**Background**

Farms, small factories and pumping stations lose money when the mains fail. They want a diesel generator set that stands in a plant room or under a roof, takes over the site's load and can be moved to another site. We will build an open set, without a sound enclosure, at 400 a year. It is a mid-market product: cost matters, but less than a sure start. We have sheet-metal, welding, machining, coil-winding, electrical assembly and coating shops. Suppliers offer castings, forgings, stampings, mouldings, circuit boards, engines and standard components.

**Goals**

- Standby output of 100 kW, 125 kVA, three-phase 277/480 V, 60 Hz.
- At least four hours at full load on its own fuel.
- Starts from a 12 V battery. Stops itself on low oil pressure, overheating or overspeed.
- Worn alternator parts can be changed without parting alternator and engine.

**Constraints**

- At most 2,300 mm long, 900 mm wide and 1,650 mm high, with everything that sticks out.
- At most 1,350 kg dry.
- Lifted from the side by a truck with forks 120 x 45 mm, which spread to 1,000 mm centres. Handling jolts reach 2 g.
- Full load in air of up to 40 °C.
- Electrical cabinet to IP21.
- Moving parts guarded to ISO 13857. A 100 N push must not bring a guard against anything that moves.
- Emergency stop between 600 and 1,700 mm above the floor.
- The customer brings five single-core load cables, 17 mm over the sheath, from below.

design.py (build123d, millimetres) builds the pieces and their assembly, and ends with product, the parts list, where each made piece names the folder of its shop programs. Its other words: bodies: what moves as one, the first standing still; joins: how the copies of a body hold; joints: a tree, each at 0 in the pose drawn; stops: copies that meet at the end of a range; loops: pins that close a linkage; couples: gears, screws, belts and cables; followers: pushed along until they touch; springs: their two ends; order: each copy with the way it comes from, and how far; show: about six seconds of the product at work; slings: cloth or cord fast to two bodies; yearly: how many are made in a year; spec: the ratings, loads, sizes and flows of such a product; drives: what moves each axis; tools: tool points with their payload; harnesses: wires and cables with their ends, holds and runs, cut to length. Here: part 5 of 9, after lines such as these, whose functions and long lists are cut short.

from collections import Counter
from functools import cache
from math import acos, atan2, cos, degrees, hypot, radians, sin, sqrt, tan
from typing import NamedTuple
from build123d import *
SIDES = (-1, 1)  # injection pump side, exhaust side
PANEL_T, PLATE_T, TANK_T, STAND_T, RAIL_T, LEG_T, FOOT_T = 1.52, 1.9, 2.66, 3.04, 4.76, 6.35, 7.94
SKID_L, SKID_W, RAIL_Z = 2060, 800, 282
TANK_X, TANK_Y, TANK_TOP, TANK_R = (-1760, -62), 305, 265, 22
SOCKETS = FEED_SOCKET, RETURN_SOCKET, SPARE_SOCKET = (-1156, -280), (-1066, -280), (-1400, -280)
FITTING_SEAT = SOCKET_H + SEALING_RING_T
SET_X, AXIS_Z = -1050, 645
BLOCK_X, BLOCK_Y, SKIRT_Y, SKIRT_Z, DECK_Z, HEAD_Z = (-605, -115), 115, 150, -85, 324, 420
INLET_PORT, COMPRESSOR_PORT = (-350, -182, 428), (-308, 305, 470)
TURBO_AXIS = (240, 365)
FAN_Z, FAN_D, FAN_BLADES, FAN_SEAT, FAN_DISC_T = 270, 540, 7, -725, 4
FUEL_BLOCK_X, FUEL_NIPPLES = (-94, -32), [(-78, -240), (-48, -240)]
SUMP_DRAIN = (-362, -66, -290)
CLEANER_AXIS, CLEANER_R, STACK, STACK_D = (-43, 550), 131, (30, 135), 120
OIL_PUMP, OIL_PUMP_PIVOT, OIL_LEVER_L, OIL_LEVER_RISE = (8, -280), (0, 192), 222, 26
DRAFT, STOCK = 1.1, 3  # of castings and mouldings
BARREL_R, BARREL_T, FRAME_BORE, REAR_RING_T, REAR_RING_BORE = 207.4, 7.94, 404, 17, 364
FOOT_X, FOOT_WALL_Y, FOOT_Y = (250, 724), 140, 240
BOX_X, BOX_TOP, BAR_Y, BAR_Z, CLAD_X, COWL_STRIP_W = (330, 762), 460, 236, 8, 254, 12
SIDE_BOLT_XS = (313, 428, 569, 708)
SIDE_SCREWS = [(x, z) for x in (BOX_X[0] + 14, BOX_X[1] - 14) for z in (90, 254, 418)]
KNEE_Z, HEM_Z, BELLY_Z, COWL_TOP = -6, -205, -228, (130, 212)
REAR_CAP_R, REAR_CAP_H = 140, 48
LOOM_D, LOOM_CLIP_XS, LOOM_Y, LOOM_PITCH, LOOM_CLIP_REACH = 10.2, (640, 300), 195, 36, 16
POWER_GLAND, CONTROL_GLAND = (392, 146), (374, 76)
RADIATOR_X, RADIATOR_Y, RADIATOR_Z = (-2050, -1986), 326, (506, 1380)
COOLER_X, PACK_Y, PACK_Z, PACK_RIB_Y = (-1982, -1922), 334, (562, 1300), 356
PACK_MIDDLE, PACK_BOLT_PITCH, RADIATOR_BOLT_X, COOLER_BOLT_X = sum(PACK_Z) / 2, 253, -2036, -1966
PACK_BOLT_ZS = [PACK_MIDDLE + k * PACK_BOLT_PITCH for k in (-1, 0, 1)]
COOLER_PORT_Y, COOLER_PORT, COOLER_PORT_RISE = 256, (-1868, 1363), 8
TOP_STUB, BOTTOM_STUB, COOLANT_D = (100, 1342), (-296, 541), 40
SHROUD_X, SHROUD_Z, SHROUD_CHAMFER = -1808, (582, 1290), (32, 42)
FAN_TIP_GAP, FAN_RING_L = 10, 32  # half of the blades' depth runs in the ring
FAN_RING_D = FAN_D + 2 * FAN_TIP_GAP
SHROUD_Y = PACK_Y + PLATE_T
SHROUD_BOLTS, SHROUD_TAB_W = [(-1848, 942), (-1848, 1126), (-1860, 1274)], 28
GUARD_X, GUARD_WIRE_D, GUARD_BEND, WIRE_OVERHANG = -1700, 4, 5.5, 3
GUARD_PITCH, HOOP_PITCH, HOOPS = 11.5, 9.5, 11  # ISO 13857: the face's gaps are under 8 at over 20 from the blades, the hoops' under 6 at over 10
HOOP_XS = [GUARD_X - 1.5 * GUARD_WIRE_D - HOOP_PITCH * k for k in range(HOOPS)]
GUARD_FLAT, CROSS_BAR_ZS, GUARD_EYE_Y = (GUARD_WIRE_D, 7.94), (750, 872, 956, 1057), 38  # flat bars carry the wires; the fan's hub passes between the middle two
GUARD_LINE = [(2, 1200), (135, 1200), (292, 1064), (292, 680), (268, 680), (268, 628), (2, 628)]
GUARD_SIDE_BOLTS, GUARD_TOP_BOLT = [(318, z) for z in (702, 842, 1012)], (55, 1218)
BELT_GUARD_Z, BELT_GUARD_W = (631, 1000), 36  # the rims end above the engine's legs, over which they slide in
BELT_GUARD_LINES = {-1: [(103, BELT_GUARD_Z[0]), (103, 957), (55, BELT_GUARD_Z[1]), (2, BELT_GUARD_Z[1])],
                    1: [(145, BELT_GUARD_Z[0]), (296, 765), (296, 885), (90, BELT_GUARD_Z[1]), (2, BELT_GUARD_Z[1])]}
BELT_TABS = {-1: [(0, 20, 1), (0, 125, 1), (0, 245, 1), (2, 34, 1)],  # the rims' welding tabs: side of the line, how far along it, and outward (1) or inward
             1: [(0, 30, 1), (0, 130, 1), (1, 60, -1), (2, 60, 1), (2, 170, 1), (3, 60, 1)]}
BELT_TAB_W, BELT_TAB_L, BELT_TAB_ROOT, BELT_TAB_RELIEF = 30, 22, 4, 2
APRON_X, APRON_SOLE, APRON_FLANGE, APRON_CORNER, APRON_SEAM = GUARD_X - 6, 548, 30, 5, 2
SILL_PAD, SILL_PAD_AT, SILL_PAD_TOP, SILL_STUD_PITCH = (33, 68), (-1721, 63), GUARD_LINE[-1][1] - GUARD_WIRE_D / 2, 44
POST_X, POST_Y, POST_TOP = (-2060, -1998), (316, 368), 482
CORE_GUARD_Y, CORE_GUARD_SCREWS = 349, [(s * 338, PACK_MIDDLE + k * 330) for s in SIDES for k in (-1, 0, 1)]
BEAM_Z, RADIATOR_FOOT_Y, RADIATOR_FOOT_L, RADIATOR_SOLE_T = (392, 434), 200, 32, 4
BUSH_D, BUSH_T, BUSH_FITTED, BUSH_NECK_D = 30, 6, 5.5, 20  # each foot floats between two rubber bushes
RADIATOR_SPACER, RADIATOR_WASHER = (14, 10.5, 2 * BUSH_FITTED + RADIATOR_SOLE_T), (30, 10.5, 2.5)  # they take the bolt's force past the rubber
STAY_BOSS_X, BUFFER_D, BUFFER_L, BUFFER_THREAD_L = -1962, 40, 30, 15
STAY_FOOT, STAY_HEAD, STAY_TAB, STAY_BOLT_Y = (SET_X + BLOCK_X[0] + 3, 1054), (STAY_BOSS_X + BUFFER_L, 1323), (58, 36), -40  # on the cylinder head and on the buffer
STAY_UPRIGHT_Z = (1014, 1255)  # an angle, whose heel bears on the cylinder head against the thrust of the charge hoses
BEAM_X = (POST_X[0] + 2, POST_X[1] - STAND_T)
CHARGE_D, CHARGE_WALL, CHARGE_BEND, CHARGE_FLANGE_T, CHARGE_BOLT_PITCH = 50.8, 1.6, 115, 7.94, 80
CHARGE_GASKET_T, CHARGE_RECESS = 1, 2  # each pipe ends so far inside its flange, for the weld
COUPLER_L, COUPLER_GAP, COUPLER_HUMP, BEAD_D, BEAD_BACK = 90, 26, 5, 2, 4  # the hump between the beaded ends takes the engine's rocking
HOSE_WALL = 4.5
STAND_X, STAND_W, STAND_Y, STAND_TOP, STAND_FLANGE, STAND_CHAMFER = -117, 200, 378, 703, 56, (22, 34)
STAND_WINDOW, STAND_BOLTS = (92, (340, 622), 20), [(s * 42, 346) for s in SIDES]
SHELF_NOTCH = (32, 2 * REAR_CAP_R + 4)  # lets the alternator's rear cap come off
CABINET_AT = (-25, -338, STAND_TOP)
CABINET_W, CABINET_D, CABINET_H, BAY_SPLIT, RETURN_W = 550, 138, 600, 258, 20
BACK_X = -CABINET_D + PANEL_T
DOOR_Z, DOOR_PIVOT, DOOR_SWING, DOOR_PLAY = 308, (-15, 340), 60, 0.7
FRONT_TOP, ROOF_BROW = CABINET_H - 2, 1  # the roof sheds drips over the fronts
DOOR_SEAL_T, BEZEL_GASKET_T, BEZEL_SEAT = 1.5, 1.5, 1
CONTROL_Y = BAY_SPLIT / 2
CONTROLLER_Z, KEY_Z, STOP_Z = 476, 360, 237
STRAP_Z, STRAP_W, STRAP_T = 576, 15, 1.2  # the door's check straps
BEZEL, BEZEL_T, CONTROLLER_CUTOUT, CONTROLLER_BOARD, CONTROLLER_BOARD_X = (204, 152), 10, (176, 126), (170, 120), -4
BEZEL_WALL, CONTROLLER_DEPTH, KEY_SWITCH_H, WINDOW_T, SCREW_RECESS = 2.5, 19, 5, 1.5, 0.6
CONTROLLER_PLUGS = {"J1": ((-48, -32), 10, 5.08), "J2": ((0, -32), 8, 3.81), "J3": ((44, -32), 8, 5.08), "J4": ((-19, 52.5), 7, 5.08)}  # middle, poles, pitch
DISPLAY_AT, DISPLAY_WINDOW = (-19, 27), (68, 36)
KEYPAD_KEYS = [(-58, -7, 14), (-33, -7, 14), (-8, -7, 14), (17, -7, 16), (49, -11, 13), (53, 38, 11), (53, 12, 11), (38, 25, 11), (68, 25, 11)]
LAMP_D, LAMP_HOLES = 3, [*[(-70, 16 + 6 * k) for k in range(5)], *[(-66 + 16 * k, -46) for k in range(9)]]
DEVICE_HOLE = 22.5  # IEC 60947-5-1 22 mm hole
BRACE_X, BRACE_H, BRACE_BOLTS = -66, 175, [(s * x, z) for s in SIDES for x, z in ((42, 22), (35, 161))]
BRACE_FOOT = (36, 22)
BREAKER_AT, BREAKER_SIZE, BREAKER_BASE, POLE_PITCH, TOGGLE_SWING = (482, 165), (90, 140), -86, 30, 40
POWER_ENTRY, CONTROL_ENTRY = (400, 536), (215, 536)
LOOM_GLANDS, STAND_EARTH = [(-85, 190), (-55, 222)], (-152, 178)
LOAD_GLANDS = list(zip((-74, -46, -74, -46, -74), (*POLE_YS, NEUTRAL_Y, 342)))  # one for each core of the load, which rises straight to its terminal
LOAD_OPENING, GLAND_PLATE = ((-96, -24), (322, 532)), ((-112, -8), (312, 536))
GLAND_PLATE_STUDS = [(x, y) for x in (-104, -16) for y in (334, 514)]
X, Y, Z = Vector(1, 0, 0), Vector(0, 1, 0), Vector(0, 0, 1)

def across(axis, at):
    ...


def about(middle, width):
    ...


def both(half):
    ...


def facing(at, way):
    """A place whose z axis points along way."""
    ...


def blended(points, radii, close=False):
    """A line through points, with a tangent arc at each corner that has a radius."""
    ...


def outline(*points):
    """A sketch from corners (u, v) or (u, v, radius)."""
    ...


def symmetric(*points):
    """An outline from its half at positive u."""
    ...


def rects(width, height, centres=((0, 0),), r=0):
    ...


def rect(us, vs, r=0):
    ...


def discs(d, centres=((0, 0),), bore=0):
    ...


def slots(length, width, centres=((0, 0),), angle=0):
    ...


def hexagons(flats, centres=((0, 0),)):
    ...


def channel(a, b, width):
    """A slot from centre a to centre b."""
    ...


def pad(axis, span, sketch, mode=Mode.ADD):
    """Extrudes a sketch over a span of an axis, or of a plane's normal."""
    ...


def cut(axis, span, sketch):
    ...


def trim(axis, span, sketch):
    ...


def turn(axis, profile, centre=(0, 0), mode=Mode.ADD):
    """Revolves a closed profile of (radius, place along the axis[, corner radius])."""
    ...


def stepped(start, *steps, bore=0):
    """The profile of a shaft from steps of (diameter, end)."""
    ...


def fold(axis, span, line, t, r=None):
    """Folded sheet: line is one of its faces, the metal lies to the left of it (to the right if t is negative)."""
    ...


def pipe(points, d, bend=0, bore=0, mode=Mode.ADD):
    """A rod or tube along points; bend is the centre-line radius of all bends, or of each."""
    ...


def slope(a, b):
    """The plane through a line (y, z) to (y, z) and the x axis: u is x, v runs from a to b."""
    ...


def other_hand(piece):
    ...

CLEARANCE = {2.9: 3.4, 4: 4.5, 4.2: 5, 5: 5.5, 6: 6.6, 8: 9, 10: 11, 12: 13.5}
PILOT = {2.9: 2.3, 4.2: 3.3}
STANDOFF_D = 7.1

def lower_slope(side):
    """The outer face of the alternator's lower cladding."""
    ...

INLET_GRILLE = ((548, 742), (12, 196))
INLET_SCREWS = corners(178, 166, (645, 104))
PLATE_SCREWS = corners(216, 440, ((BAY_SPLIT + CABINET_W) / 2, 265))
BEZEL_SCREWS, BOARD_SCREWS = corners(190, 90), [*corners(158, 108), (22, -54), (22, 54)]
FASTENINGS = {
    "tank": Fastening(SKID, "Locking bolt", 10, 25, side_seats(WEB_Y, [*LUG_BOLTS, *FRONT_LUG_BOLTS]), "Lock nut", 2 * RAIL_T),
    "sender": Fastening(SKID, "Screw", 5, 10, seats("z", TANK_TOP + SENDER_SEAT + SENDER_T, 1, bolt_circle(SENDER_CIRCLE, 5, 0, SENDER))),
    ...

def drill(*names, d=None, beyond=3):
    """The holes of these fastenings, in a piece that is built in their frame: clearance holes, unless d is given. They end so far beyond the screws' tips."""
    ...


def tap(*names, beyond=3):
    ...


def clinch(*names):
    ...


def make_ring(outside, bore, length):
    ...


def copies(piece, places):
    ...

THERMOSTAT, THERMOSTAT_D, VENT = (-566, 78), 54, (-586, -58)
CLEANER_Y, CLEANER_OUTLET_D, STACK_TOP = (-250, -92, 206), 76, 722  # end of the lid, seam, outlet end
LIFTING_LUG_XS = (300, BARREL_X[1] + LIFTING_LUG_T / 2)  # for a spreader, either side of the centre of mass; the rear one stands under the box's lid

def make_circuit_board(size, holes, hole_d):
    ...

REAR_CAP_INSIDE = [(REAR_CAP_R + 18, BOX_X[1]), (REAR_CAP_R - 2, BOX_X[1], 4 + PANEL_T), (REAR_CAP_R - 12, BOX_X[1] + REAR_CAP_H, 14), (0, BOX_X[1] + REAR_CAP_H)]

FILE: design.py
def make_rear_cap():
    r, x = REAR_CAP_R, BOX_X[1]
    lean = atan2(10, REAR_CAP_H)
    step = PANEL_T * (1 - sin(lean)) / cos(lean)
    with BuildPart() as p:
        turn("x", [*REAR_CAP_INSIDE, (0, x + REAR_CAP_H + PANEL_T),
                   (r - 12 + step, x + REAR_CAP_H + PANEL_T, 14 + PANEL_T), (r - 2 + step, x + PANEL_T, 4), (r + 18, x + PANEL_T)])
        drill("rear cap")
    return p.part


def make_box_side():
    with BuildPart() as p:
        pad("y", both(PANEL_T / 2), rect(BOX_X, (KNEE_Z + 1, BOX_TOP - 2), 2))
        cut("y", both(PANEL_T), discs(CLEARANCE[5], SIDE_SCREWS))
        cut("y", both(PANEL_T), discs(CLEARANCE[8], [(x, BAR_Z) for x in SIDE_BOLT_XS[1:]]))
    return p.part


def make_box_lid():
    top, lip = BOX_TOP + PANEL_T, BOX_TOP - 10
    front, rear, y = BOX_X[0] - 4, BOX_X[1] + 4, BAR_Y + 6
    with BuildPart() as p:
        fold("x", (front + 4, rear - 4), [(y, lip), (y, top), (-y, top), (-y, lip)], PANEL_T)
        fold("y", both(y - 4), [(rear, lip), (rear, top), (front, top), (front, lip)], PANEL_T)
        for centre, thread in ((POWER_GLAND, 50), (CONTROL_GLAND, 25)):
            cut("z", (BOX_TOP, top), discs(thread + 0.3, [centre]))
        drill("box lid")
        tap("lid bond")
    return p.part


def cowl_line():
    half = [(BAR_Y + 2 * PANEL_T, KNEE_Z + 1), (BAR_Y + 2 * PANEL_T, 22), COWL_TOP]
    return [*half, *[(-y, z) for y, z in reversed(half)]]


def make_cowl_strip():  # doubles the cowl's free edge
    with BuildPart() as p:
        fold("x", (CLAD_X, CLAD_X + COWL_STRIP_W), cowl_line(), -PANEL_T)
    return p.part


def make_front_cowl():
    with BuildPart() as p:
        fold("x", (CLAD_X, BOX_X[0] - 0.5), cowl_line(), PANEL_T)
        cut("z", (BARREL_R, COWL_TOP[1]), rects(16, 63, [(LIFTING_LUG_XS[0], 0)], 1))
        drill("side bars")
    return p.part


@cache
def make_far_lower_panel():
    top_y, hem_y = BAR_Y + PANEL_T, FOOT_WALL_Y + PANEL_T
    us, vs = INLET_GRILLE
    with BuildPart() as p:
        fold("x", (CLAD_X, BOX_X[1]), [(hem_y, BELLY_Z), (hem_y, HEM_Z), (top_y, KNEE_Z), (top_y, 19)], PANEL_T)
        cut(lower_slope(1), both(3), rect((us[0] + 15, us[1] - 15), (vs[0] + 8, vs[1] - 8), 4))
        drill("hems", "side bars")
        tap("inlet grilles")
    return p.part


def make_near_lower_panel():
    return other_hand(make_far_lower_panel())


def make_inlet_grille():
    (us, vs), columns, rows = INLET_GRILLE, 13, 5
    with BuildPart() as p:
        pad("z", both(PANEL_T / 2), rect(us, vs, 5))
        cut("z", both(PANEL_T), rects(9, 29, [(sum(us) / 2 + 12.5 * (i - columns // 2), sum(vs) / 2 + 33 * (k - rows // 2)) for i in range(columns) for k in range(rows)]))
        cut("z", both(PANEL_T), discs(CLEARANCE[4.2], INLET_SCREWS))
    return p.part


# ---------------------------------------------------------------- Cooling pack

@cache
def make_far_radiator_post():
    (front, rear), (inner, outer) = POST_X, POST_Y
    with BuildPart() as p:
        fold("z", (RAIL_Z + 9, POST_TOP), [(rear, inner), (rear, outer), (front, outer)], STAND_T)
        fold("x", (front, rear - 10), [(inner + 2, RAIL_Z), (outer, RAIL_Z), (outer, RAIL_Z + 30)], STAND_T)
        pad("x", (rear - STAND_T, rear), rect((inner, outer - 10), (RAIL_Z, RAIL_Z + 10)))
        cut("x", (rear - STAND_T, rear), outline((inner, POST_TOP - 14), (inner + 14, POST_TOP), (inner, POST_TOP)))
        cut("x", (rear - STAND_T, rear), discs(14, [(334, POST_TOP - 19)]))
        drill("posts", "beam ends", "beam back")
    return p.part


def make_near_radiator_post():
    return other_hand(make_far_radiator_post())


def make_radiator_beam():
    (front, rear), (low, top), end = BEAM_X, BEAM_Z, POST_Y[1] - STAND_T
    with BuildPart() as p:
        fold("y", both(end - 9), [(rear, low), (rear, top), (front, top), (front, low)], STAND_T)
        fold("x", (front + 9, rear - 9), [(end, low), (end, top), (-end, top), (-end, low)], STAND_T)
        drill("beam ends", "beam back", "radiator feet")
    return p.part


def make_radiator_bush():
    with BuildPart() as p:
        turn("z", stepped(0.1 - RADIATOR_SOLE_T / 2, (BUSH_NECK_D, 0), (BUSH_D, BUSH_T), bore=RADIATOR_SPACER[0]))
    return p.part


def make_stay_buffer():  # rubber between two steel ends
    with BuildPart() as p:
        turn("z", stepped(-BUFFER_THREAD_L, (10, 0), (BUFFER_D, BUFFER_L)))
        cut("z", (BUFFER_L - BUFFER_THREAD_L, BUFFER_L), discs(10))
    return p.part


def make_radiator_stay():  # steadies the pack's top from the engine, over shroud and guard
    (foot_x, foot_z), (head_x, head_z), (tab, height) = STAY_FOOT, STAY_HEAD, STAY_TAB
    (low, knee), (chin, top) = STAY_UPRIGHT_Z, about(head_z, height)
    front, brow, bend = GUARD_X + 6, SHROUD_X - 22, 20
    with BuildPart() as p:
        fold("z", (low, top), [(foot_x, -tab), (foot_x, 0), (head_x, 0), (head_x, -tab)], FOOT_T)
        trim("y", (-tab, 0), outline((foot_x, low), (foot_x, knee), (foot_x - bend, knee), (brow + 5, top, 60), (head_x, top),
                                     (head_x, chin), (brow - 5, chin, 30), (front, 1218, 30), (front, low, 16)))
        cut("x", (foot_x - FOOT_T, foot_x), discs(CLEARANCE[10], [(STAY_BOLT_Y, foot_z)]))
        cut("x", (head_x, head_x + FOOT_T), slots(CLEARANCE[10] + 8, CLEARANCE[10], [(STAY_BOLT_Y, head_z)], 90))  # for the sag of the engine's mounts
    return p.part


RADIATOR_NECK, RADIATOR_DRAIN_Y, VENT_STUB, TANK_RIB_Z = (sum(RADIATOR_X) / 2, 196), -216, (30, 1356), 1347


TUBE_PITCH = 14  # of the cores


def air_ways(half_width, zs):
    """The finned ways between a core's tubes."""
    count = int(2 * half_width / TUBE_PITCH)
    return rects(TUBE_PITCH / 2, zs[1] - zs[0], [(TUBE_PITCH * (k - (count - 1) / 2), sum(zs) / 2) for k in range(count)])


def tube_bores(half_width, xs):
    count = int(2 * half_width / TUBE_PITCH) - 1
    return rects(xs[1] - xs[0] - 12, 3, [(sum(xs) / 2, TUBE_PITCH * (k - (count - 1) / 2)) for k in range(count)])


def make_radiator():
    (front, rear), (low, top) = RADIATOR_X, RADIATOR_Z
    foot_x, foot_z = sum(BEAM_X) / 2, BEAM_Z[1] + BUSH_FITTED
    with BuildPart() as p:
        pad("y", both(RADIATOR_Y), rect(RADIATOR_X, RADIATOR_Z, 5))
        for zs in ((low + 4, low + 68), (top - 74, top - 4)):
            cut("y", both(RADIATOR_Y - 4), rect((front + 4, rear - 4), zs))
        pad("y", both(PACK_RIB_Y - PLATE_T), discs(22, [(RADIATOR_BOLT_X, z) for z in PACK_BOLT_ZS]))
        for s in SIDES:
            pad("x", about(foot_x, RADIATOR_FOOT_L), rect(about(s * RADIATOR_FOOT_Y, 90), (foot_z, low + 3), 3))
            cut("x", about(foot_x, RADIATOR_FOOT_L), rect(about(s * RADIATOR_FOOT_Y, 80), (foot_z + RADIATOR_SOLE_T, low)))
            cut("z", (foot_z, foot_z + RADIATOR_SOLE_T), discs(BUSH_NECK_D, [(foot_x, s * RADIATOR_FOOT_Y)]))
            pad("x", (rear - 1, rear + 3), slots(50, 6, [(s * 292, TANK_RIB_Z)]))
            pad("x", (-2006, -2000), Pos(s * 280, top) * symmetric((25, -3), (25, 66, 12)))  # lifting eye
            cut("x", (-2006, -2000), discs(32, [(s * 280, top + 42)]))
        for centre, d in ((TOP_STUB, COOLANT_D), (BOTTOM_STUB, COOLANT_D), (VENT_STUB, 8)):
            pad("x", (rear, rear + 40), discs(d, [centre]))
            cut("x", (rear - 5, rear + 40), discs(0.8 * d, [centre]))
        pad("z", (low - 16, low), hexagons(19, [(RADIATOR_NECK[0], RADIATOR_DRAIN_Y)]))  # drain plug
        pad("x", (rear - 1, STAY_BOSS_X), rects(BUFFER_D, 32, [(STAY_BOLT_Y, STAY_HEAD[1])], 4))
        cut("x", (STAY_BOSS_X - BUFFER_THREAD_L - 3, STAY_BOSS_X), discs(10, [(STAY_BOLT_Y, STAY_HEAD[1])]))
        pad("z", (top, top + 26), discs(42, [RADIATOR_NECK]))
        cut("z", (top - 5, top + 26), discs(34, [RADIATOR_NECK]))
        cut("x", RADIATOR_X, air_ways(RADIATOR_Y - 14, (low + 76, top - 84)))
        cut("z", (low + 68, top - 74), tube_bores(RADIATOR_Y - 14, RADIATOR_X))
        tap("radiator sides")
    return p.part


def make_radiator_cap():
    with BuildPart() as p:
        turn("z", [(21, -8), (30, -8), (30, 6, 4), (0, 9), (0, 0), (21, 0)])
        pad("z", (0, 3), slots(84, 20))
    return p.part


COOLER_WAY = Vector(cos(radians(COOLER_PORT_RISE)), 0, sin(radians(COOLER_PORT_RISE)))


def cooler_port(side, along=0):
    return Vector(COOLER_PORT[0], side * COOLER_PORT_Y, COOLER_PORT[1]) + COOLER_WAY * along


def make_charge_cooler():
    low, top = SHROUD_Z
    with BuildPart() as p:
        pad("y", both(PACK_Y), rect(COOLER_X, (low, top + 4), 5))
        cut("x", COOLER_X, air_ways(PACK_Y - 30, (low + 50, top - 56)))
        cut("x", (COOLER_X[0] + 4, COOLER_X[1] - 4), rect(both(PACK_Y - 24), (low + 4, low + 44)))
        cut("x", (COOLER_X[0] + 4, COOLER_X[1] - 4), rects(PACK_Y - 28, 50, [(s * (PACK_Y - 20) / 2, top - 25) for s in SIDES]))  # the air goes down one half and up the other
        cut("z", (low + 44, top - 50), tube_bores(PACK_Y - 30, COOLER_X))
        cut("z", (top - 40, top + 4), discs(CHARGE_D - 6, [(sum(COOLER_X) / 2, s * COOLER_PORT_Y) for s in SIDES]))
        tap("cooler sides")
    return p.part


def make_cooler_elbow():
    x, root = sum(COOLER_X) / 2, cooler_port(0, -COUPLER_L / 2 - 1)
    knee = cooler_port(0, (x - COOLER_PORT[0]) / COOLER_WAY.X)
    with BuildPart() as p:
        pipe([(x, 0, SHROUD_Z[1] + 4), knee, root], 60, 42, bore=CHARGE_D - 6)
        pipe([root, cooler_port(0, -COUPLER_GAP / 2)], CHARGE_D, bore=CHARGE_D - 6)
        with Locations(facing(cooler_port(0, -COUPLER_GAP / 2 - BEAD_BACK), COOLER_WAY)):
            Torus(CHARGE_D / 2, BEAD_D)
    return p.part


def make_pack_side():
    front, step, rear = -SKID_L, -2000, COOLER_X[1]
    with BuildPart() as p:
        fold("z", [z - PACK_MIDDLE for z in PACK_Z], [(rear, SHROUD_Y), (step, SHROUD_Y), (step, PACK_RIB_Y), (front, PACK_RIB_Y), (front, RADIATOR_Y)], PLATE_T)
        cut("y", (PACK_Y, PACK_RIB_Y), discs(CLEARANCE[8], [(x, z - PACK_MIDDLE) for x in (RADIATOR_BOLT_X, COOLER_BOLT_X) for z in PACK_BOLT_ZS]))
        cut("x", (front, front + PLATE_T), discs(CLEARANCE[4.2], [(y, z - PACK_MIDDLE) for y, z in CORE_GUARD_SCREWS if y > 0]))
    return p.part


def make_core_guard():  # before the radiator, behind the flanges of the pack's sides
    xs = (PLATE_T - SKID_L, PLATE_T + PANEL_T - SKID_L)
    with BuildPart() as p:
        pad("x", xs, rect(both(CORE_GUARD_Y), PACK_Z, 6))
        cut("x", xs, rects(22, 172, [(25 * (i - 12), PACK_MIDDLE + 178 * (k - 1.5)) for i in range(25) for k in range(4)]))
        tap("core guard")
    return p.part


def shroud_line():
    (low, top), (dx, dz) = SHROUD_Z, SHROUD_CHAMFER
    return [(COOLER_X[1], low), (SHROUD_X - dx, low), (SHROUD_X, low + dz), (SHROUD_X, top - dz), (SHROUD_X - dx, top), (COOLER_X[1], top)]


def make_fan_shroud():
    tab, top = SHROUD_X - 56, SHROUD_Z[1]
    with BuildPart() as p:
        fold("y", both(SHROUD_Y - 4), shroud_line(), PANEL_T)
        fold("z", (SHROUD_Z[0] + 50, SHROUD_Z[1] - 50), [(tab, -SHROUD_Y), (SHROUD_X, -SHROUD_Y), (SHROUD_X, SHROUD_Y), (tab, SHROUD_Y)], PANEL_T)
        fold("x", about(SHROUD_BOLTS[-1][0], SHROUD_TAB_W), [(SHROUD_Y, top - SHROUD_TAB_W), (SHROUD_Y, top), (-SHROUD_Y, top), (-SHROUD_Y, top - SHROUD_TAB_W)], PANEL_T)
        cut("x", (SHROUD_X - PANEL_T, SHROUD_X), discs(FAN_RING_D, [(0, AXIS_Z + FAN_Z)]))
        drill("shroud")
        clinch("guard")
    return p.part


def make_fan_ring():
    with BuildPart() as p:
        pad("x", (0, FAN_RING_L), discs(FAN_RING_D + 2 * PANEL_T, bore=FAN_RING_D))
    return p.part


def make_shroud_side():
    with BuildPart() as p:
        pad("y", both(PANEL_T / 2), outline((COOLER_X[0], SHROUD_Z[0]), *shroud_line()[1:-1], (COOLER_X[0], SHROUD_Z[1])))
        cut("y", both(PANEL_T), discs(CLEARANCE[8], [*SHROUD_BOLTS, *[(COOLER_BOLT_X, z) for z in PACK_BOLT_ZS]]))
    return p.part


def make_guard_wire(length):
    with BuildPart() as p:
        pad("z", (0, length), discs(GUARD_WIRE_D))
    return p.part


def make_guard_bar(length):
    with BuildPart() as p:
        pad("z", (0, length), rects(*GUARD_FLAT))
    return p.part


def list_guard_wires():
    """The upright wires of the guard's far half: where each starts, and its length."""
    (_, top), (brow, _), (flank, shoulder), (_, step), (chin, _), (_, sill) = GUARD_LINE[:6]
    for y in (GUARD_PITCH * (k + 0.5) for k in range(int(flank / GUARD_PITCH))):
        low, high = sill if y < chin else step, top - (top - shoulder) * max(y - brow, 0) / (flank - brow)
        for start, stop in [(low, CROSS_BAR_ZS[1]), (CROSS_BAR_ZS[2], high)] if y < GUARD_EYE_Y else [(low, high)]:
            yield y, start - WIRE_OVERHANG, round(stop - start) + 2 * WIRE_OVERHANG


class GuardWire(NamedTuple):
    length: int
    copy: str
    place: Location


def place_guard_wires():
    counts, found = Counter(), []
    for side in SIDES:
        for y, z, length in list_guard_wires():
            counts[length] += 1
            found.append(GuardWire(length, f"Guard wire {length}-{counts[length]}", Pos(GUARD_X - GUARD_WIRE_D / 2, side * y, z)))
    return found


def rib_place(side, k, along):
    """A rib lies flat across the outside of the hoops."""
    plane = slope(*[(side * y, z) for y, z in GUARD_LINE[k:k + 2]])
    return Plane(plane.from_local_coords((HOOP_XS[0] + GUARD_WIRE_D / 2, along, side * GUARD_WIRE_D)), x_dir=plane.z_dir, z_dir=-X).location


GUARD_WIRES = place_guard_wires()
GUARD_HOOP = [Vector(0, y, z) for y, z in GUARD_LINE]
CROSS_BAR_L, RIB_L = GUARD_LINE[2][0] - GUARD_WIRE_D / 2 - GUARD_LINE[0][0], HOOP_XS[0] - HOOP_XS[-1] + GUARD_WIRE_D
STILE_X, STILE_Z = HOOP_XS[0] - sum(GUARD_FLAT) / 2, GUARD_LINE[-1][1] + GUARD_WIRE_D / 2
STILE_L = GUARD_LINE[0][1] - GUARD_WIRE_D / 2 - STILE_Z
SIDE_FOOT_Y, TOP_FOOT_Z = GUARD_LINE[2][0] + GUARD_WIRE_D, GUARD_LINE[0][1] + GUARD_WIRE_D


def guard_wires(length):
    return copies(make_guard_wire(length), [wire.place for wire in GUARD_WIRES if wire.length == length])


def guard_foot(reach):
    """A hairpin across the hoops; its loop is bent out on the shroud, and takes the bolt."""
    leg = [(HOOP_XS[0] + GUARD_WIRE_D / 2, 0), (SHROUD_X + GUARD_WIRE_D / 2, 0), (SHROUD_X + GUARD_WIRE_D / 2, reach + GUARD_BEND)]
    return [Vector(x, y, s * GUARD_BEND) for s in SIDES for x, y in leg[::-s]]


GUARD_SIDE_FOOT, GUARD_TOP_FOOT = guard_foot(GUARD_SIDE_BOLTS[0][0] - SIDE_FOOT_Y), guard_foot(GUARD_TOP_BOLT[1] - TOP_FOOT_Z)


def make_bent_wire(points):
    with BuildPart() as p:
        pipe(points, GUARD_WIRE_D, GUARD_BEND)
    return p.part


def belt_guard_line(side):
    return [(side * y, z) for y, z in BELT_GUARD_LINES[side]]


def belt_tabs(side):
    """For each tab of a rim: the plane across the rim at its middle, and the side of that plane's y axis to which it is bent."""
    line = [Vector(0, *corner) for corner in belt_guard_line(side)]
    runs = [(b - a).normalized() for a, b in zip(line, line[1:])]
    return [(Plane(line[k] + runs[k] * along, x_dir=X, z_dir=runs[k]), side * way) for k, along, way in BELT_TABS[side]]


def make_belt_guard(side):  # its edge stands on the guard's wires, and each tab is welded to one to three of them
    root = GUARD_X + BELT_TAB_ROOT
    with BuildPart() as p:
        fold("x", (GUARD_X, GUARD_X + BELT_GUARD_W), belt_guard_line(side), side * PANEL_T)
        for plane, way in belt_tabs(side):
            back = -side * PANEL_T if way == side else 0
            cut(plane, both(BELT_TAB_W / 2 + BELT_TAB_RELIEF), rect((GUARD_X, root), both(2 * PANEL_T)))
            fold(plane, both(BELT_TAB_W / 2), [(root, back), (GUARD_X, back), (GUARD_X, back + way * BELT_TAB_L)], -way * PANEL_T)
    return p.part


def make_sill_pad():  # carries the apron's studs
    with BuildPart() as p:
        pad("z", (-RAIL_T, 0), rects(*SILL_PAD, r=3))
        cut("z", (-RAIL_T, 0), discs(FASTENINGS["apron"].d, [(0, y) for y in about(0, SILL_STUD_PITCH)]))
    return p.part


def make_guard_apron():
    """The pan round the crank's pulley. It goes up between the engine's legs, and is bolted under both halves of the guard, which it ties."""
    near, far = (belt_guard_line(s)[0][0] for s in SIDES)
    rear, top = GUARD_X + BELT_GUARD_W, SILL_PAD_TOP - RAIL_T - PLATE_T
    low, high = APRON_SOLE + APRON_CORNER, top - APRON_CORNER
    with BuildPart() as p:
        fold("y", (near + APRON_CORNER, far - APRON_CORNER), [(APRON_X - APRON_FLANGE, top), (APRON_X, top), (APRON_X, APRON_SOLE), (rear, APRON_SOLE)], PLATE_T)
        fold("z", (low, high), [(rear, far), (APRON_X, far), (APRON_X, near), (rear, near)], PLATE_T)
        for ys in ((near, near + PLATE_T), (far - PLATE_T, far)):  # its sides rise to the rims
            pad("y", ys, rect((GUARD_X + 1, rear), (APRON_SOLE + PLATE_T, BELT_GUARD_Z[0] - APRON_SEAM)))
        pad("z", (APRON_SOLE, APRON_SOLE + PLATE_T), rect((GUARD_X + 1, rear), (near + PLATE_T + 1, far - PLATE_T - 1)))
        drill("apron")
    return p.part


# ---------------------------------------------------------------- Pipes and hoses, in the skid's frame

def on_set(x, y, z):
    return Vector(SET_X + x, y, AXIS_Z + z)


def on_cabinet(x, y, z):
    return Vector(CABINET_AT) + Vector(x, y, z)


PIPE_START = Z * (CHARGE_GASKET_T + CHARGE_RECESS)
COLD_PIPE = [on_set(*INLET_PORT) + PIPE_START, on_set(*INLET_PORT) + Z * 162, cooler_port(-1, 140), cooler_port(-1, COUPLER_GAP / 2)]
HOT_PIPE = [on_set(*COMPRESSOR_PORT) + PIPE_START, on_set(*COMPRESSOR_PORT) + Z * 190, Vector(-1560, 330, 1350), cooler_port(1, 140), cooler_port(1, COUPLER_GAP / 2)]


def make_charge_pipe(points):
    with BuildPart() as p:
        pipe(points, CHARGE_D, CHARGE_BEND, CHARGE_D - 2 * CHARGE_WALL)
    return p.part


def make_charge_flange(t=CHARGE_FLANGE_T):
    with BuildPart() as p:
        pad("z", (0, t), slots(106, 64))
        cut("z", (0, t), discs(CHARGE_D + 0.2))
        cut("z", (0, t), discs(CLEARANCE[8], [(x, 0) for x in about(0, CHARGE_BOLT_PITCH)]))
    return p.part


def make_charge_gasket():
    return make_charge_flange(CHARGE_GASKET_T)


BEAD_R = (CHARGE_D + 0.1 + BEAD_D) / 2


def make_pipe_bead():  # a wire ring brazed on in place of a rolled bead
    with BuildPart() as p:
        Torus(BEAD_R, BEAD_D / 2)
    return p.part


class Hose(NamedTuple):
    bore: float
    wall: float
    bend: float
    points: list


def fuel_hose(socket, nipple, waist):
    foot, head = Vector(*socket, TANK_TOP + FITTING_SEAT + 22), on_set(*nipple, -20)
    return Hose(8, 3.5, 90, [foot, foot + Z * 75, waist, head - Z * 55, head])


STUB_X = RADIATOR_X[1] + 6
HOSES = {
    "Top hose": Hose(COOLANT_D, HOSE_WALL, 70, [(STUB_X, *TOP_STUB), (-1720, *TOP_STUB), on_set(*THERMOSTAT, HEAD_Z + 135), on_set(*THERMOSTAT, HEAD_Z + 48)]),
    "Bottom hose": Hose(COOLANT_D, HOSE_WALL, 42, [(STUB_X, *BOTTOM_STUB), (-1895, *BOTTOM_STUB), (-1895, 262, BOTTOM_STUB[1]), on_set(-585, 262, BOTTOM_STUB[1] - AXIS_Z), on_set(-585, 262, 32)]),
    "Vent hose": Hose(8, 3.5, 40, [(STUB_X, *VENT_STUB), (-1880, *VENT_STUB), on_set(*VENT, 690), on_set(*VENT, HEAD_Z + 22)]),
    "Intake hose": Hose(CLEANER_OUTLET_D, HOSE_WALL, 52, [on_set(CLEANER_AXIS[0], CLEANER_Y[2] + 18, CLEANER_AXIS[1]), on_set(CLEANER_AXIS[0], 330, CLEANER_AXIS[1]),
                                                          on_set(-80, 320, TURBO_AXIS[1]), on_set(-190, *TURBO_AXIS), on_set(-274, *TURBO_AXIS)]),
    "Feed hose": fuel_hose(FEED_SOCKET, FUEL_NIPPLES[0], (-1132, -246, 490)),
    "Return hose": fuel_hose(RETURN_SOCKET, FUEL_NIPPLES[1], (-1108, -256, 490)),
    "Oil hose": Hose(8, 3.5, (70, 110, 60, 48), [on_set(OIL_PUMP[0] - 40, OIL_PUMP[1], 6), (-1205, OIL_PUMP[1], AXIS_Z + 6), (-1205, -262, 520), (-1110, -150, 405),
                                   (-1090, SUMP_DRAIN[1], AXIS_Z + SUMP_DRAIN[2]), on_set(SUMP_DRAIN[0] + 22, *SUMP_DRAIN[1:])]),
}
CLIP_W, CLIP_T, FERRULE_L, SMALL_HOSE_D = 12, 1, 22, 15
HOSE_TIE_Z, HOSE_TIE_W = 495, 4.8


def make_hose(name):
    hose = HOSES[name]
    with BuildPart() as p:
        pipe(hose.points, hose.bore + 2 * hose.wall, hose.bend, hose.bore)
    return p.part


def hose_ends(*names):
    """The places of the clips or ferrules on these hoses."""
    ends = [(Vector(HOSES[name].points[a]), Vector(HOSES[name].points[b])) for name in names for a, b in ((0, 1), (-1, -2))]
    return [facing(end, onward - end) * Pos(0, 0, 3) for end, onward in ends]


def make_hose_clip(d, width=CLIP_W, worm=10):  # DIN 3017
    with BuildPart() as p:
        pad("z", (0, width), discs(d + 2 * CLIP_T))
        pad("x", both(1.2 * worm), discs(worm, [((d + worm + 1) / 2, width / 2)]))
        cut("z", (0, width), discs(d))
    return p.part


def make_hose_ferrule():
    return make_ring(SMALL_HOSE_D + 3, SMALL_HOSE_D, FERRULE_L)


def make_hose_tie():
    """The cable tie round both fuel hoses."""
    courses = [blended(HOSES[name].points, [HOSES[name].bend] * len(HOSES[name].points)) for name in ("Feed hose", "Return hose")]
    feed, back = (tuple(course.intersect(across("z", HOSE_TIE_Z)).vertex())[:2] for course in courses)
    with BuildPart() as p:
        pad("z", about(HOSE_TIE_Z, HOSE_TIE_W), channel(feed, back, SMALL_HOSE_D + 2.6))
        pad("z", about(HOSE_TIE_Z, HOSE_TIE_W + 3), rects(6, 6, [((feed[0] + back[0]) / 2, (feed[1] + back[1] + SMALL_HOSE_D + 6) / 2)], 1))
        cut("z", about(HOSE_TIE_Z, 2 * HOSE_TIE_W), channel(feed, back, SMALL_HOSE_D))
    return p.part


def make_charge_hose():
    r, tip, gap = CHARGE_D / 2, COUPLER_L / 2, COUPLER_GAP / 2
    bead, skin = gap + BEAD_BACK, r + HOSE_WALL
    inside = [(r, tip), (r, bead + 4), (r + BEAD_D, bead + 2), (r + BEAD_D, bead - 2), (r, gap), (r, 8, 3), (r + COUPLER_HUMP, 2, 3)]
    outside = [(skin, tip), (skin, bead + 6, 4), (skin + 1.5, bead, 6), (skin, 11, 3), (skin + COUPLER_HUMP, 4, 6)]
    with BuildPart() as p:
        turn("z", [*inside, (r + COUPLER_HUMP, 0), (skin + COUPLER_HUMP, 0), *reversed(outside)])
        mirror(about=Plane.XY)
    return p.part


# ---------------------------------------------------------------- Stand and cabinet

def make_stand_leg():
    half, (dx, dz), inner = STAND_W / 2, STAND_CHAMFER, STAND_Y - STAND_FLANGE
    shoulder = STAND_TOP - dz
    width, zs, r = STAND_WINDOW
    with BuildPart() as p:
        fold("z", (RAIL_Z + 9, shoulder - 2), [(half, inner), (half, STAND_Y), (-half, STAND_Y), (-half, inner)], STAND_T)
        fold("x", both(half - 10), [(inner, RAIL_Z), (STAND_Y, RAIL_Z), (STAND_Y, RAIL_Z + 30)], STAND_T)
        for s in SIDES:
            pad("x", (s * half, s * (half - STAND_T)), rect((inner, STAND_Y - 10), (RAIL_Z, RAIL_Z + 10)))
        pad("y", (STAND_Y - STAND_T, STAND_Y), symmetric((half - 8, shoulder - 4), (half - 8, shoulder + 1), (half - 0.5, shoulder + 1), (half - dx, STAND_TOP, 6)))
        cut("y", (inner, STAND_Y), rect(both(width / 2), zs, r))
        cut("z", (RAIL_Z, RAIL_Z + STAND_T), discs(CLEARANCE[10], STAND_BOLTS))
    return p.part


def make_stand_shelf():
    middle, half, (dx, dz) = STAND_X - CABINET_AT[0], STAND_W / 2, STAND_CHAMFER
    with BuildPart() as p:
        fold("y", about(-CABINET_AT[1], 2 * (STAND_Y - STAND_T)), [(middle + half, -dz), (middle + half - dx, 0), (middle - half + dx, 0), (middle - half, -dz)], STAND_T)
        cut("z", (-STAND_T, 0), rects(86, 86, [(-70, 206)], 12))
        cut("z", (-STAND_T, 0), rect(*LOAD_OPENING, 8))
        cut("z", (-2 * dz, 0), rects(2 * SHELF_NOTCH[0], SHELF_NOTCH[1], [(middle - half, -CABINET_AT[1])], 5))
        drill("brace feet", "stand earth", "cabinet earth")
    return p.part


def make_cabinet_brace():
    foot, half, top_half = 36, 56, 45
    windows = [((35, 39), (30, 83)), ((27, 106), (23, 150))]  # half width and height, below and above
    with BuildPart() as p:
        fold("x", both(half), [(-foot, 0), (0, 0), (0, BRACE_H)], STAND_T)
        trim("y", (-foot, 0), symmetric((half, 0), (half, 24), (top_half, BRACE_H, 6)))
        for low, high in windows:
            cut("y", (-STAND_T, 0), symmetric((*low, 4), (*high, 4)))
        cut("y", (-STAND_T, 0), discs(CLEARANCE[8], BRACE_BOLTS))
        cut("z", (0, STAND_T), discs(CLEARANCE[8], [(s * BRACE_FOOT[0], -BRACE_FOOT[1]) for s in SIDES]))
    return p.part


def bay_walls(ys):
    """Back, sides and front returns of one bay."""
    front, back = -PANEL_T, -CABINET_D
    line = [(front, ys[1] - RETURN_W), (front, ys[1]), (back, ys[1]), (back, ys[0]), (front, ys[0]), (front, ys[0] + RETURN_W)]
    fold("z", (PANEL_T, CABINET_H - PANEL_T), line, PANEL_T)
    cut("y", about(BAY_SPLIT, 4 * PANEL_T), discs(GROMMET_D, [GROMMET_AT]))


GROMMET_AT, GROMMET_D = (-100, 300), 32
STOP_STUD_D, STOP_STUD_BACK = 5, 12
STOP_STUD = (DOOR_PIVOT[0] - STOP_STUD_BACK,
             DOOR_PIVOT[1] - (-DOOR_PIVOT[0] - PANEL_T - STOP_STUD_D / 2 + STOP_STUD_BACK * cos(radians(DOOR_SWING))) / sin(radians(DOOR_SWING)))


def make_control_box():
    low, high = DOOR_Z - 4, DOOR_PIVOT[1] + 44
    with BuildPart() as p:
        bay_walls((0, BAY_SPLIT))
        cut("x", (-6, 0), rect((0, BAY_SPLIT), (low, high)))  # the returns stop where the door swings in
        for y in (0, BAY_SPLIT - PANEL_T):  # and the walls run on flat, between two bend reliefs
            pad("y", (y, y + PANEL_T), rect((-7, -PANEL_T), (low + 2, high - 2)))
        cut("y", (0, BAY_SPLIT), discs(PIN_D + 0.2, [DOOR_PIVOT]))
        cut("y", (0, BAY_SPLIT), discs(STOP_STUD_D, [STOP_STUD]))
        cut("y", (0, PANEL_T), discs(12.5, [SPARE_HOLE]))
        cut("x", (-CABINET_D, BACK_X), discs(25.3, [CONTROL_ENTRY]))
        drill("braces")
        clinch("control panel", "door")
        tap("rails", "bay straps", "bay bond")
    return p.part


SPARE_HOLE = (-102, 442)


def make_blanking_plug():
    with BuildPart() as p:
        turn("z", [(0, -5), (5.5, -5), (6.8, -PANEL_T), (6.25, -PANEL_T), (6.25, 0), (7.5, 0), (7, 1.5), (0, 2)])
    return p.part


def make_grommet():
    with BuildPart() as p:
        turn("z", stepped(-PANEL_T - 2, (GROMMET_D + 4, -PANEL_T), (GROMMET_D, PANEL_T), (GROMMET_D + 4, PANEL_T + 2), bore=GROMMET_D - 7))
    return p.part


def make_breaker_box():
    with BuildPart() as p:
        bay_walls((BAY_SPLIT, CABINET_W))
        cut("y", (BAY_SPLIT, BAY_SPLIT + PANEL_T), discs(13, [DOOR_PIVOT]))
        cut("x", (-CABINET_D, BACK_X), discs(50.3, [POWER_ENTRY]))
        cut("x", (-CABINET_D, BACK_X), discs(STANDOFF_D, PLATE_SCREWS))
        drill("braces")
        clinch("breaker panel")
    return p.part


def make_cabinet_roof():
    with BuildPart() as p:
        pad("z", (0, PANEL_T), rect((-CABINET_D, ROOF_BROW), (0, CABINET_W), 3.5))
    return p.part


def make_cabinet_floor():
    with BuildPart() as p:
        pad("z", (0, PANEL_T), rect((-CABINET_D, -PANEL_T), (0, CABINET_W), 3.5))
        cut("z", (0, PANEL_T), rect(*LOAD_OPENING, 8))
        cut("z", (0, PANEL_T), discs(20.3, LOOM_GLANDS))
        drill("cabinet earth")
        tap("gland plate")
    return p.part


def make_gland_plate():  # of aluminium, which single cores don't heat
    zs = (PANEL_T, PANEL_T + STAND_T)
    with BuildPart() as p:
        pad("z", zs, rect(*GLAND_PLATE, 4))
        cut("z", zs, discs(25.3, LOAD_GLANDS))
        cut("z", zs, discs(CLEARANCE[5], GLAND_PLATE_STUDS))
    return p.part


def make_control_panel():
    with BuildPart() as p:
        pad("x", (-PANEL_T, 0), rect((2, BAY_SPLIT - 2), (1, DOOR_Z - 1), 2))
        cut("x", (-PANEL_T, 0), discs(DEVICE_HOLE, [(CONTROL_Y, STOP_Z)]))
        drill("control panel")
        tap("control bond")
    return p.part

def make_breaker_panel():
    with BuildPart() as p:
        pad("x", (-PANEL_T, 0), rect((BAY_SPLIT + 2, CABINET_W - 2), (1, FRONT_TOP), 2))
        cut("x", (-PANEL_T, 0), rects(34, 68, [BREAKER_AT], 2))
        drill("breaker panel")
        tap("breaker bond")
    return p.part


def make_controller_door():
    left, right = PANEL_T + DOOR_PLAY, BAY_SPLIT - PANEL_T - DOOR_PLAY
    cheek = (DOOR_PIVOT[1] - 10, DOOR_PIVOT[1] + 40)
    centre = Pos(CONTROL_Y, CONTROLLER_Z)
    with BuildPart() as p:
        pad("x", (-PANEL_T, 0), rect((left, right), (DOOR_Z, FRONT_TOP), 2))
        cut("x", (-PANEL_T, 0), rects(10, cheek[1] - cheek[0] + 4, [(y, sum(cheek) / 2) for y in (left, right)]))  # bend reliefs
        fold("z", cheek, [(DOOR_PIVOT[0] - 10, left), (0, left), (0, right), (DOOR_PIVOT[0] - 10, right)], PANEL_T)
        cut("y", (0, BAY_SPLIT), discs(PIN_D + 0.2, [DOOR_PIVOT]))
        cut("x", (-PANEL_T, 0), centre * rects(*CONTROLLER_CUTOUT, r=3))
        cut("x", (-PANEL_T, 0), centre * discs(CLEARANCE[2.9], BEZEL_SCREWS))
        cut("x", (-PANEL_T, 0), discs(DEVICE_HOLE, [(CONTROL_Y, KEY_Z)]))
        drill("door")
        tap("door straps")
    return p.part


def make_door_seal():  # behind the seam under the door
    half, between = CONTROL_Y - 3, CONTROL_Y - RETURN_W - 1
    with BuildPart() as p:
        pad("x", (-PANEL_T - DOOR_SEAL_T, -PANEL_T), symmetric((between, -6, 1), (between, -3, 1), (half, -3, 1), (half, 7, 1)))
    return p.part


def make_check_strap():  # hangs in a loop while the door is shut, and is taut when it is open
    reach = Vector(-PANEL_T, STRAP_Z) - Vector(DOOR_PIVOT)
    taut = (Vector(DOOR_PIVOT) + reach.rotate(Axis.Z, -DOOR_SWING) - Vector(BACK_X, STRAP_Z)).length
    front, back, shoulder, r = -45, -105, STRAP_Z - 16, 8
    sag = (taut - (-PANEL_T - BACK_X) - 2 * (STRAP_Z - shoulder) + 2.6 * r) / 2
    with BuildPart() as p:
        fold("y", both(STRAP_W / 2), [(BACK_X, STRAP_Z + 10), (BACK_X, shoulder), (back, shoulder), (back, shoulder - sag), (front, shoulder - sag), (front, shoulder),
                                      (-PANEL_T, shoulder), (-PANEL_T, STRAP_Z + 10)], STRAP_T, r)
        cut("x", (BACK_X, 0), discs(CLEARANCE[5], [(0, STRAP_Z)]))
    return p.part


PIN_D, PIN_HEAD, PIN_GROOVE, PIN_TIP, PIN_CHAMFER, PIN_GRIP = 6, (11, 2.5), (5, 0.8), 2.5, 0.6, 2 * PANEL_T + DOOR_PLAY + 0.3


def make_door_pin():
    with BuildPart() as p:
        turn("z", stepped(-PIN_GRIP - PIN_TIP, (PIN_D, -PIN_GRIP - PIN_GROOVE[1]), (PIN_GROOVE[0], -PIN_GRIP), (PIN_D, 0), PIN_HEAD))  # groove for DIN 6799 5
        rims = p.edges().filter_by(GeomType.CIRCLE).group_by(Axis.Z)
        chamfer([*rims[0], *rims[-1]], PIN_CHAMFER)
    return p.part


def make_pin_clip():
    with BuildPart() as p:
        pad("z", (0, 0.7), discs(11, bore=5))
        cut("z", (0, 0.7), rect((0, 6), both(2.05)))
    return p.part


def make_stop_stud():
    with BuildPart() as p:
        pad("z", (0, 12), discs(STOP_STUD_D))
    return p.part


# ---------------------------------------------------------------- Controller, about its middle on the door's face

def key_discs(play):
    with BuildSketch() as s:
        for y, z, d in KEYPAD_KEYS:
            add(discs(d + play, [(y, z)]))
    return s.sketch


def tapered(x, sketch, height, mode=Mode.ADD):
    """Extrudes a sketch from x with draft; a negative height goes toward -x."""
    for face in (across("x", x) * sketch).faces():
        extrude(face if height > 0 else -face, abs(height), taper=DRAFT, mode=mode)


def make_controller_bezel():
    inside, (width, height) = BEZEL_T - BEZEL_WALL, BEZEL
    with BuildPart() as p:
        tapered(BEZEL_SEAT, rects(width, height, r=5), BEZEL_T - BEZEL_SEAT)
        chamfer(p.edges().group_by(Axis.X)[-1], 2)
        tapered(BEZEL_SEAT, rects(width - 2 * BEZEL_WALL, height - 2 * BEZEL_WALL, r=2.5), inside - BEZEL_SEAT, Mode.SUBTRACT)
        fillet(p.edges().filter_by_position(Axis.X, inside - 0.01, inside + 0.01), 1.2)
        for centres, tip in ((BOARD_SCREWS, CONTROLLER_BOARD_X), (BEZEL_SCREWS, 0)):
            for centre in centres:
                turn("x", [(PILOT[2.9] / 2 - 0.12, inside + 0.5), (4.2, inside + 0.5), (4.2, inside), (3.1, inside, 0.7), (2.9, tip), (PILOT[2.9] / 2, tip)], centre)
        cut("x", (inside, BEZEL_T), rects(*DISPLAY_WINDOW, [DISPLAY_AT], 1))
        cut("x", (BEZEL_T - WINDOW_T, BEZEL_T), rects(DISPLAY_WINDOW[0] + 6.4, DISPLAY_WINDOW[1] + 6.4, [DISPLAY_AT], 2))
        cut("x", (inside, BEZEL_T), key_discs(0.8))
        cut("x", (inside, BEZEL_T), discs(LAMP_D, LAMP_HOLES))
    return p.part


def make_bezel_gasket():  # squeezed until the bezel's bosses meet the door
    with BuildPart() as p:
        pad("x", (0, BEZEL_GASKET_T), rects(*BEZEL, r=5))
        cut("x", (0, BEZEL_GASKET_T), rects(*[size - 7.5 for size in BEZEL], r=2))
    return p.part


def make_light_pipe():
    with BuildPart() as p:
        pad("x", (CONTROLLER_BOARD_X + 2, BEZEL_T), discs(LAMP_D))
        pad("x", (BEZEL_T - BEZEL_WALL, BEZEL_T), discs(LAMP_D + 0.09))  # over its ribs
    return p.part


def make_display_window():
    with BuildPart() as p:
        pad("x", (BEZEL_T - WINDOW_T, BEZEL_T), rects(DISPLAY_WINDOW[0] + 6, DISPLAY_WINDOW[1] + 6, [DISPLAY_AT], 2))
    return p.part


def make_display():
    with BuildPart() as p:
        pad("x", (CONTROLLER_BOARD_X, BEZEL_T - BEZEL_WALL - 0.5), rects(76, 42, [DISPLAY_AT]))
    return p.part


KEYPAD_WEB = (BEZEL_T - BEZEL_WALL - 1.5, BEZEL_T - BEZEL_WALL)


def make_keypad():
    back, front = KEYPAD_WEB
    with BuildPart() as p:
        pad("x", KEYPAD_WEB, outline((-70, -22, 3), (78, -22, 3), (78, 47, 3), (28, 47, 3), (28, 4.5, 3), (-70, 4.5, 3)))
        cut("x", (back, front - 0.6), key_discs(3))  # each key hangs in a thin skirt
        pad("x", (back, BEZEL_T + 1.5), key_discs(0))
        fillet(p.edges().group_by(Axis.X)[-1], 0.8)
        pad("x", (CONTROLLER_BOARD_X + KEY_SWITCH_H + 0.4, back), discs(5, [key[:2] for key in KEYPAD_KEYS]))  # plungers
        pad("x", (CONTROLLER_BOARD_X, back), discs(6, [(-66, -18), (-20, -18), (32, -18), (74, -18), (74, 43), (32, 43)]))  # feet on the board
    return p.part


def from_behind(centres):
    """Places on the controller's face, as they lie on its board."""
    return [(-y, z) for y, z, *_ in centres]


def make_controller_board():
    return make_circuit_board(CONTROLLER_BOARD, from_behind(BOARD_SCREWS), 3.2)


def make_controller_back():
    (width, height), face = CONTROLLER_CUTOUT, -PANEL_T
    with BuildPart() as p:
        tapered(face, rects(width + 2 * BEZEL_WALL, height + 2 * BEZEL_WALL, r=5.5), -face - CONTROLLER_DEPTH)
        fillet(p.edges().group_by(Axis.X)[0], 3.5)
        tapered(face, rects(BEZEL[0] - 4, height + 14, r=5), -BEZEL_WALL)
        tapered(face, rects(width, height, r=3), BEZEL_WALL - face - CONTROLLER_DEPTH, Mode.SUBTRACT)
        fillet(p.edges().filter_by_position(Axis.X, *about(BEZEL_WALL - CONTROLLER_DEPTH, 0.02)), 1.2)
        fillet(p.edges().filter_by_position(Axis.X, *about(face - BEZEL_WALL, 0.02)), 1)
        for centre, poles, pitch in CONTROLLER_PLUGS.values():
            cut("x", (-CONTROLLER_DEPTH, BEZEL_WALL - CONTROLLER_DEPTH), rects(poles * pitch + 4, 3.4 * pitch, [centre], 1))
        cut("x", (face - BEZEL_WALL, face - BEZEL_WALL + SCREW_RECESS), discs(6, BEZEL_SCREWS))
        drill("controller back")
    return p.part


# ---------------------------------------------------------------- Switchgear

SWITCH_BACK, TAB_L, TAB_PITCH = -30, 8, 11


def make_panel_switch(seat, collar):
    """The body of a 22 mm device whose collar bears at seat, with two tabs to DIN 46244."""
    with BuildPart() as p:
        turn("x", stepped(SWITCH_BACK, (21, -14), (22, seat), (30, collar)))
        pad("x", (SWITCH_BACK - TAB_L, SWITCH_BACK), rects(6.3, 0.8, [(y, 0) for y in about(0, TAB_PITCH)]))
        cut("x", (-10, collar), discs(16.2))
    return p.part


LEGEND_T, STOP_TRAVEL = 2, 5


def make_stop_legend():
    return make_ring(85, DEVICE_HOLE, LEGEND_T)


def make_key_legend():
    with BuildPart() as p:
        pad("x", (0, LEGEND_T), discs(29))
        pad("x", (0, LEGEND_T), rect(both(14.5), (0, 35), 2))
        cut("x", (0, LEGEND_T), discs(DEVICE_HOLE))
    return p.part


def make_stop_button():
    with BuildPart() as p:
        turn("x", [(0, STOP_TRAVEL - 10), (8, STOP_TRAVEL - 10), (8, 20 + STOP_TRAVEL), (20, 20 + STOP_TRAVEL), (20, 39, 6), (0, 41)])
    return p.part


def make_switch_key():
    with BuildPart() as p:
        turn("x", stepped(-10, (16, 18)))
        pad("y", both(2.5), rect((18, 44), both(12), 6))
    return p.part


def make_locknut(thread, flats, t):
    with BuildPart() as p:
        pad("z", (0, t), hexagons(flats))
        Hole(thread / 2)
    return p.part


GLANDS = {  # thread: flats, the diameter that it grips, and its kind
    20: (24, LOOM_D, "cable gland EN 62444"), 25: (33, 21.2, "conduit gland NW 17"), 50: (60, 42.5, "conduit gland NW 36")}
GLAND_H, LOAD_CABLE_D = 26, 17


def make_gland(thread, cable=None):  # EN 60423 thread
    flats, grip = GLANDS[thread][0], cable or GLANDS[thread][1]
    with BuildPart() as p:
        pad("z", (0, 6), hexagons(flats))
        turn("z", [(0, -10), (thread / 2, -10), (thread / 2, 6), (flats / 2 - 1, 6), (flats / 2 - 1, GLAND_H, 3), (0, GLAND_H)])
        cut("z", (6, GLAND_H), discs(grip))
        Hole(min(grip, 0.72 * thread) / 2)
    return p.part
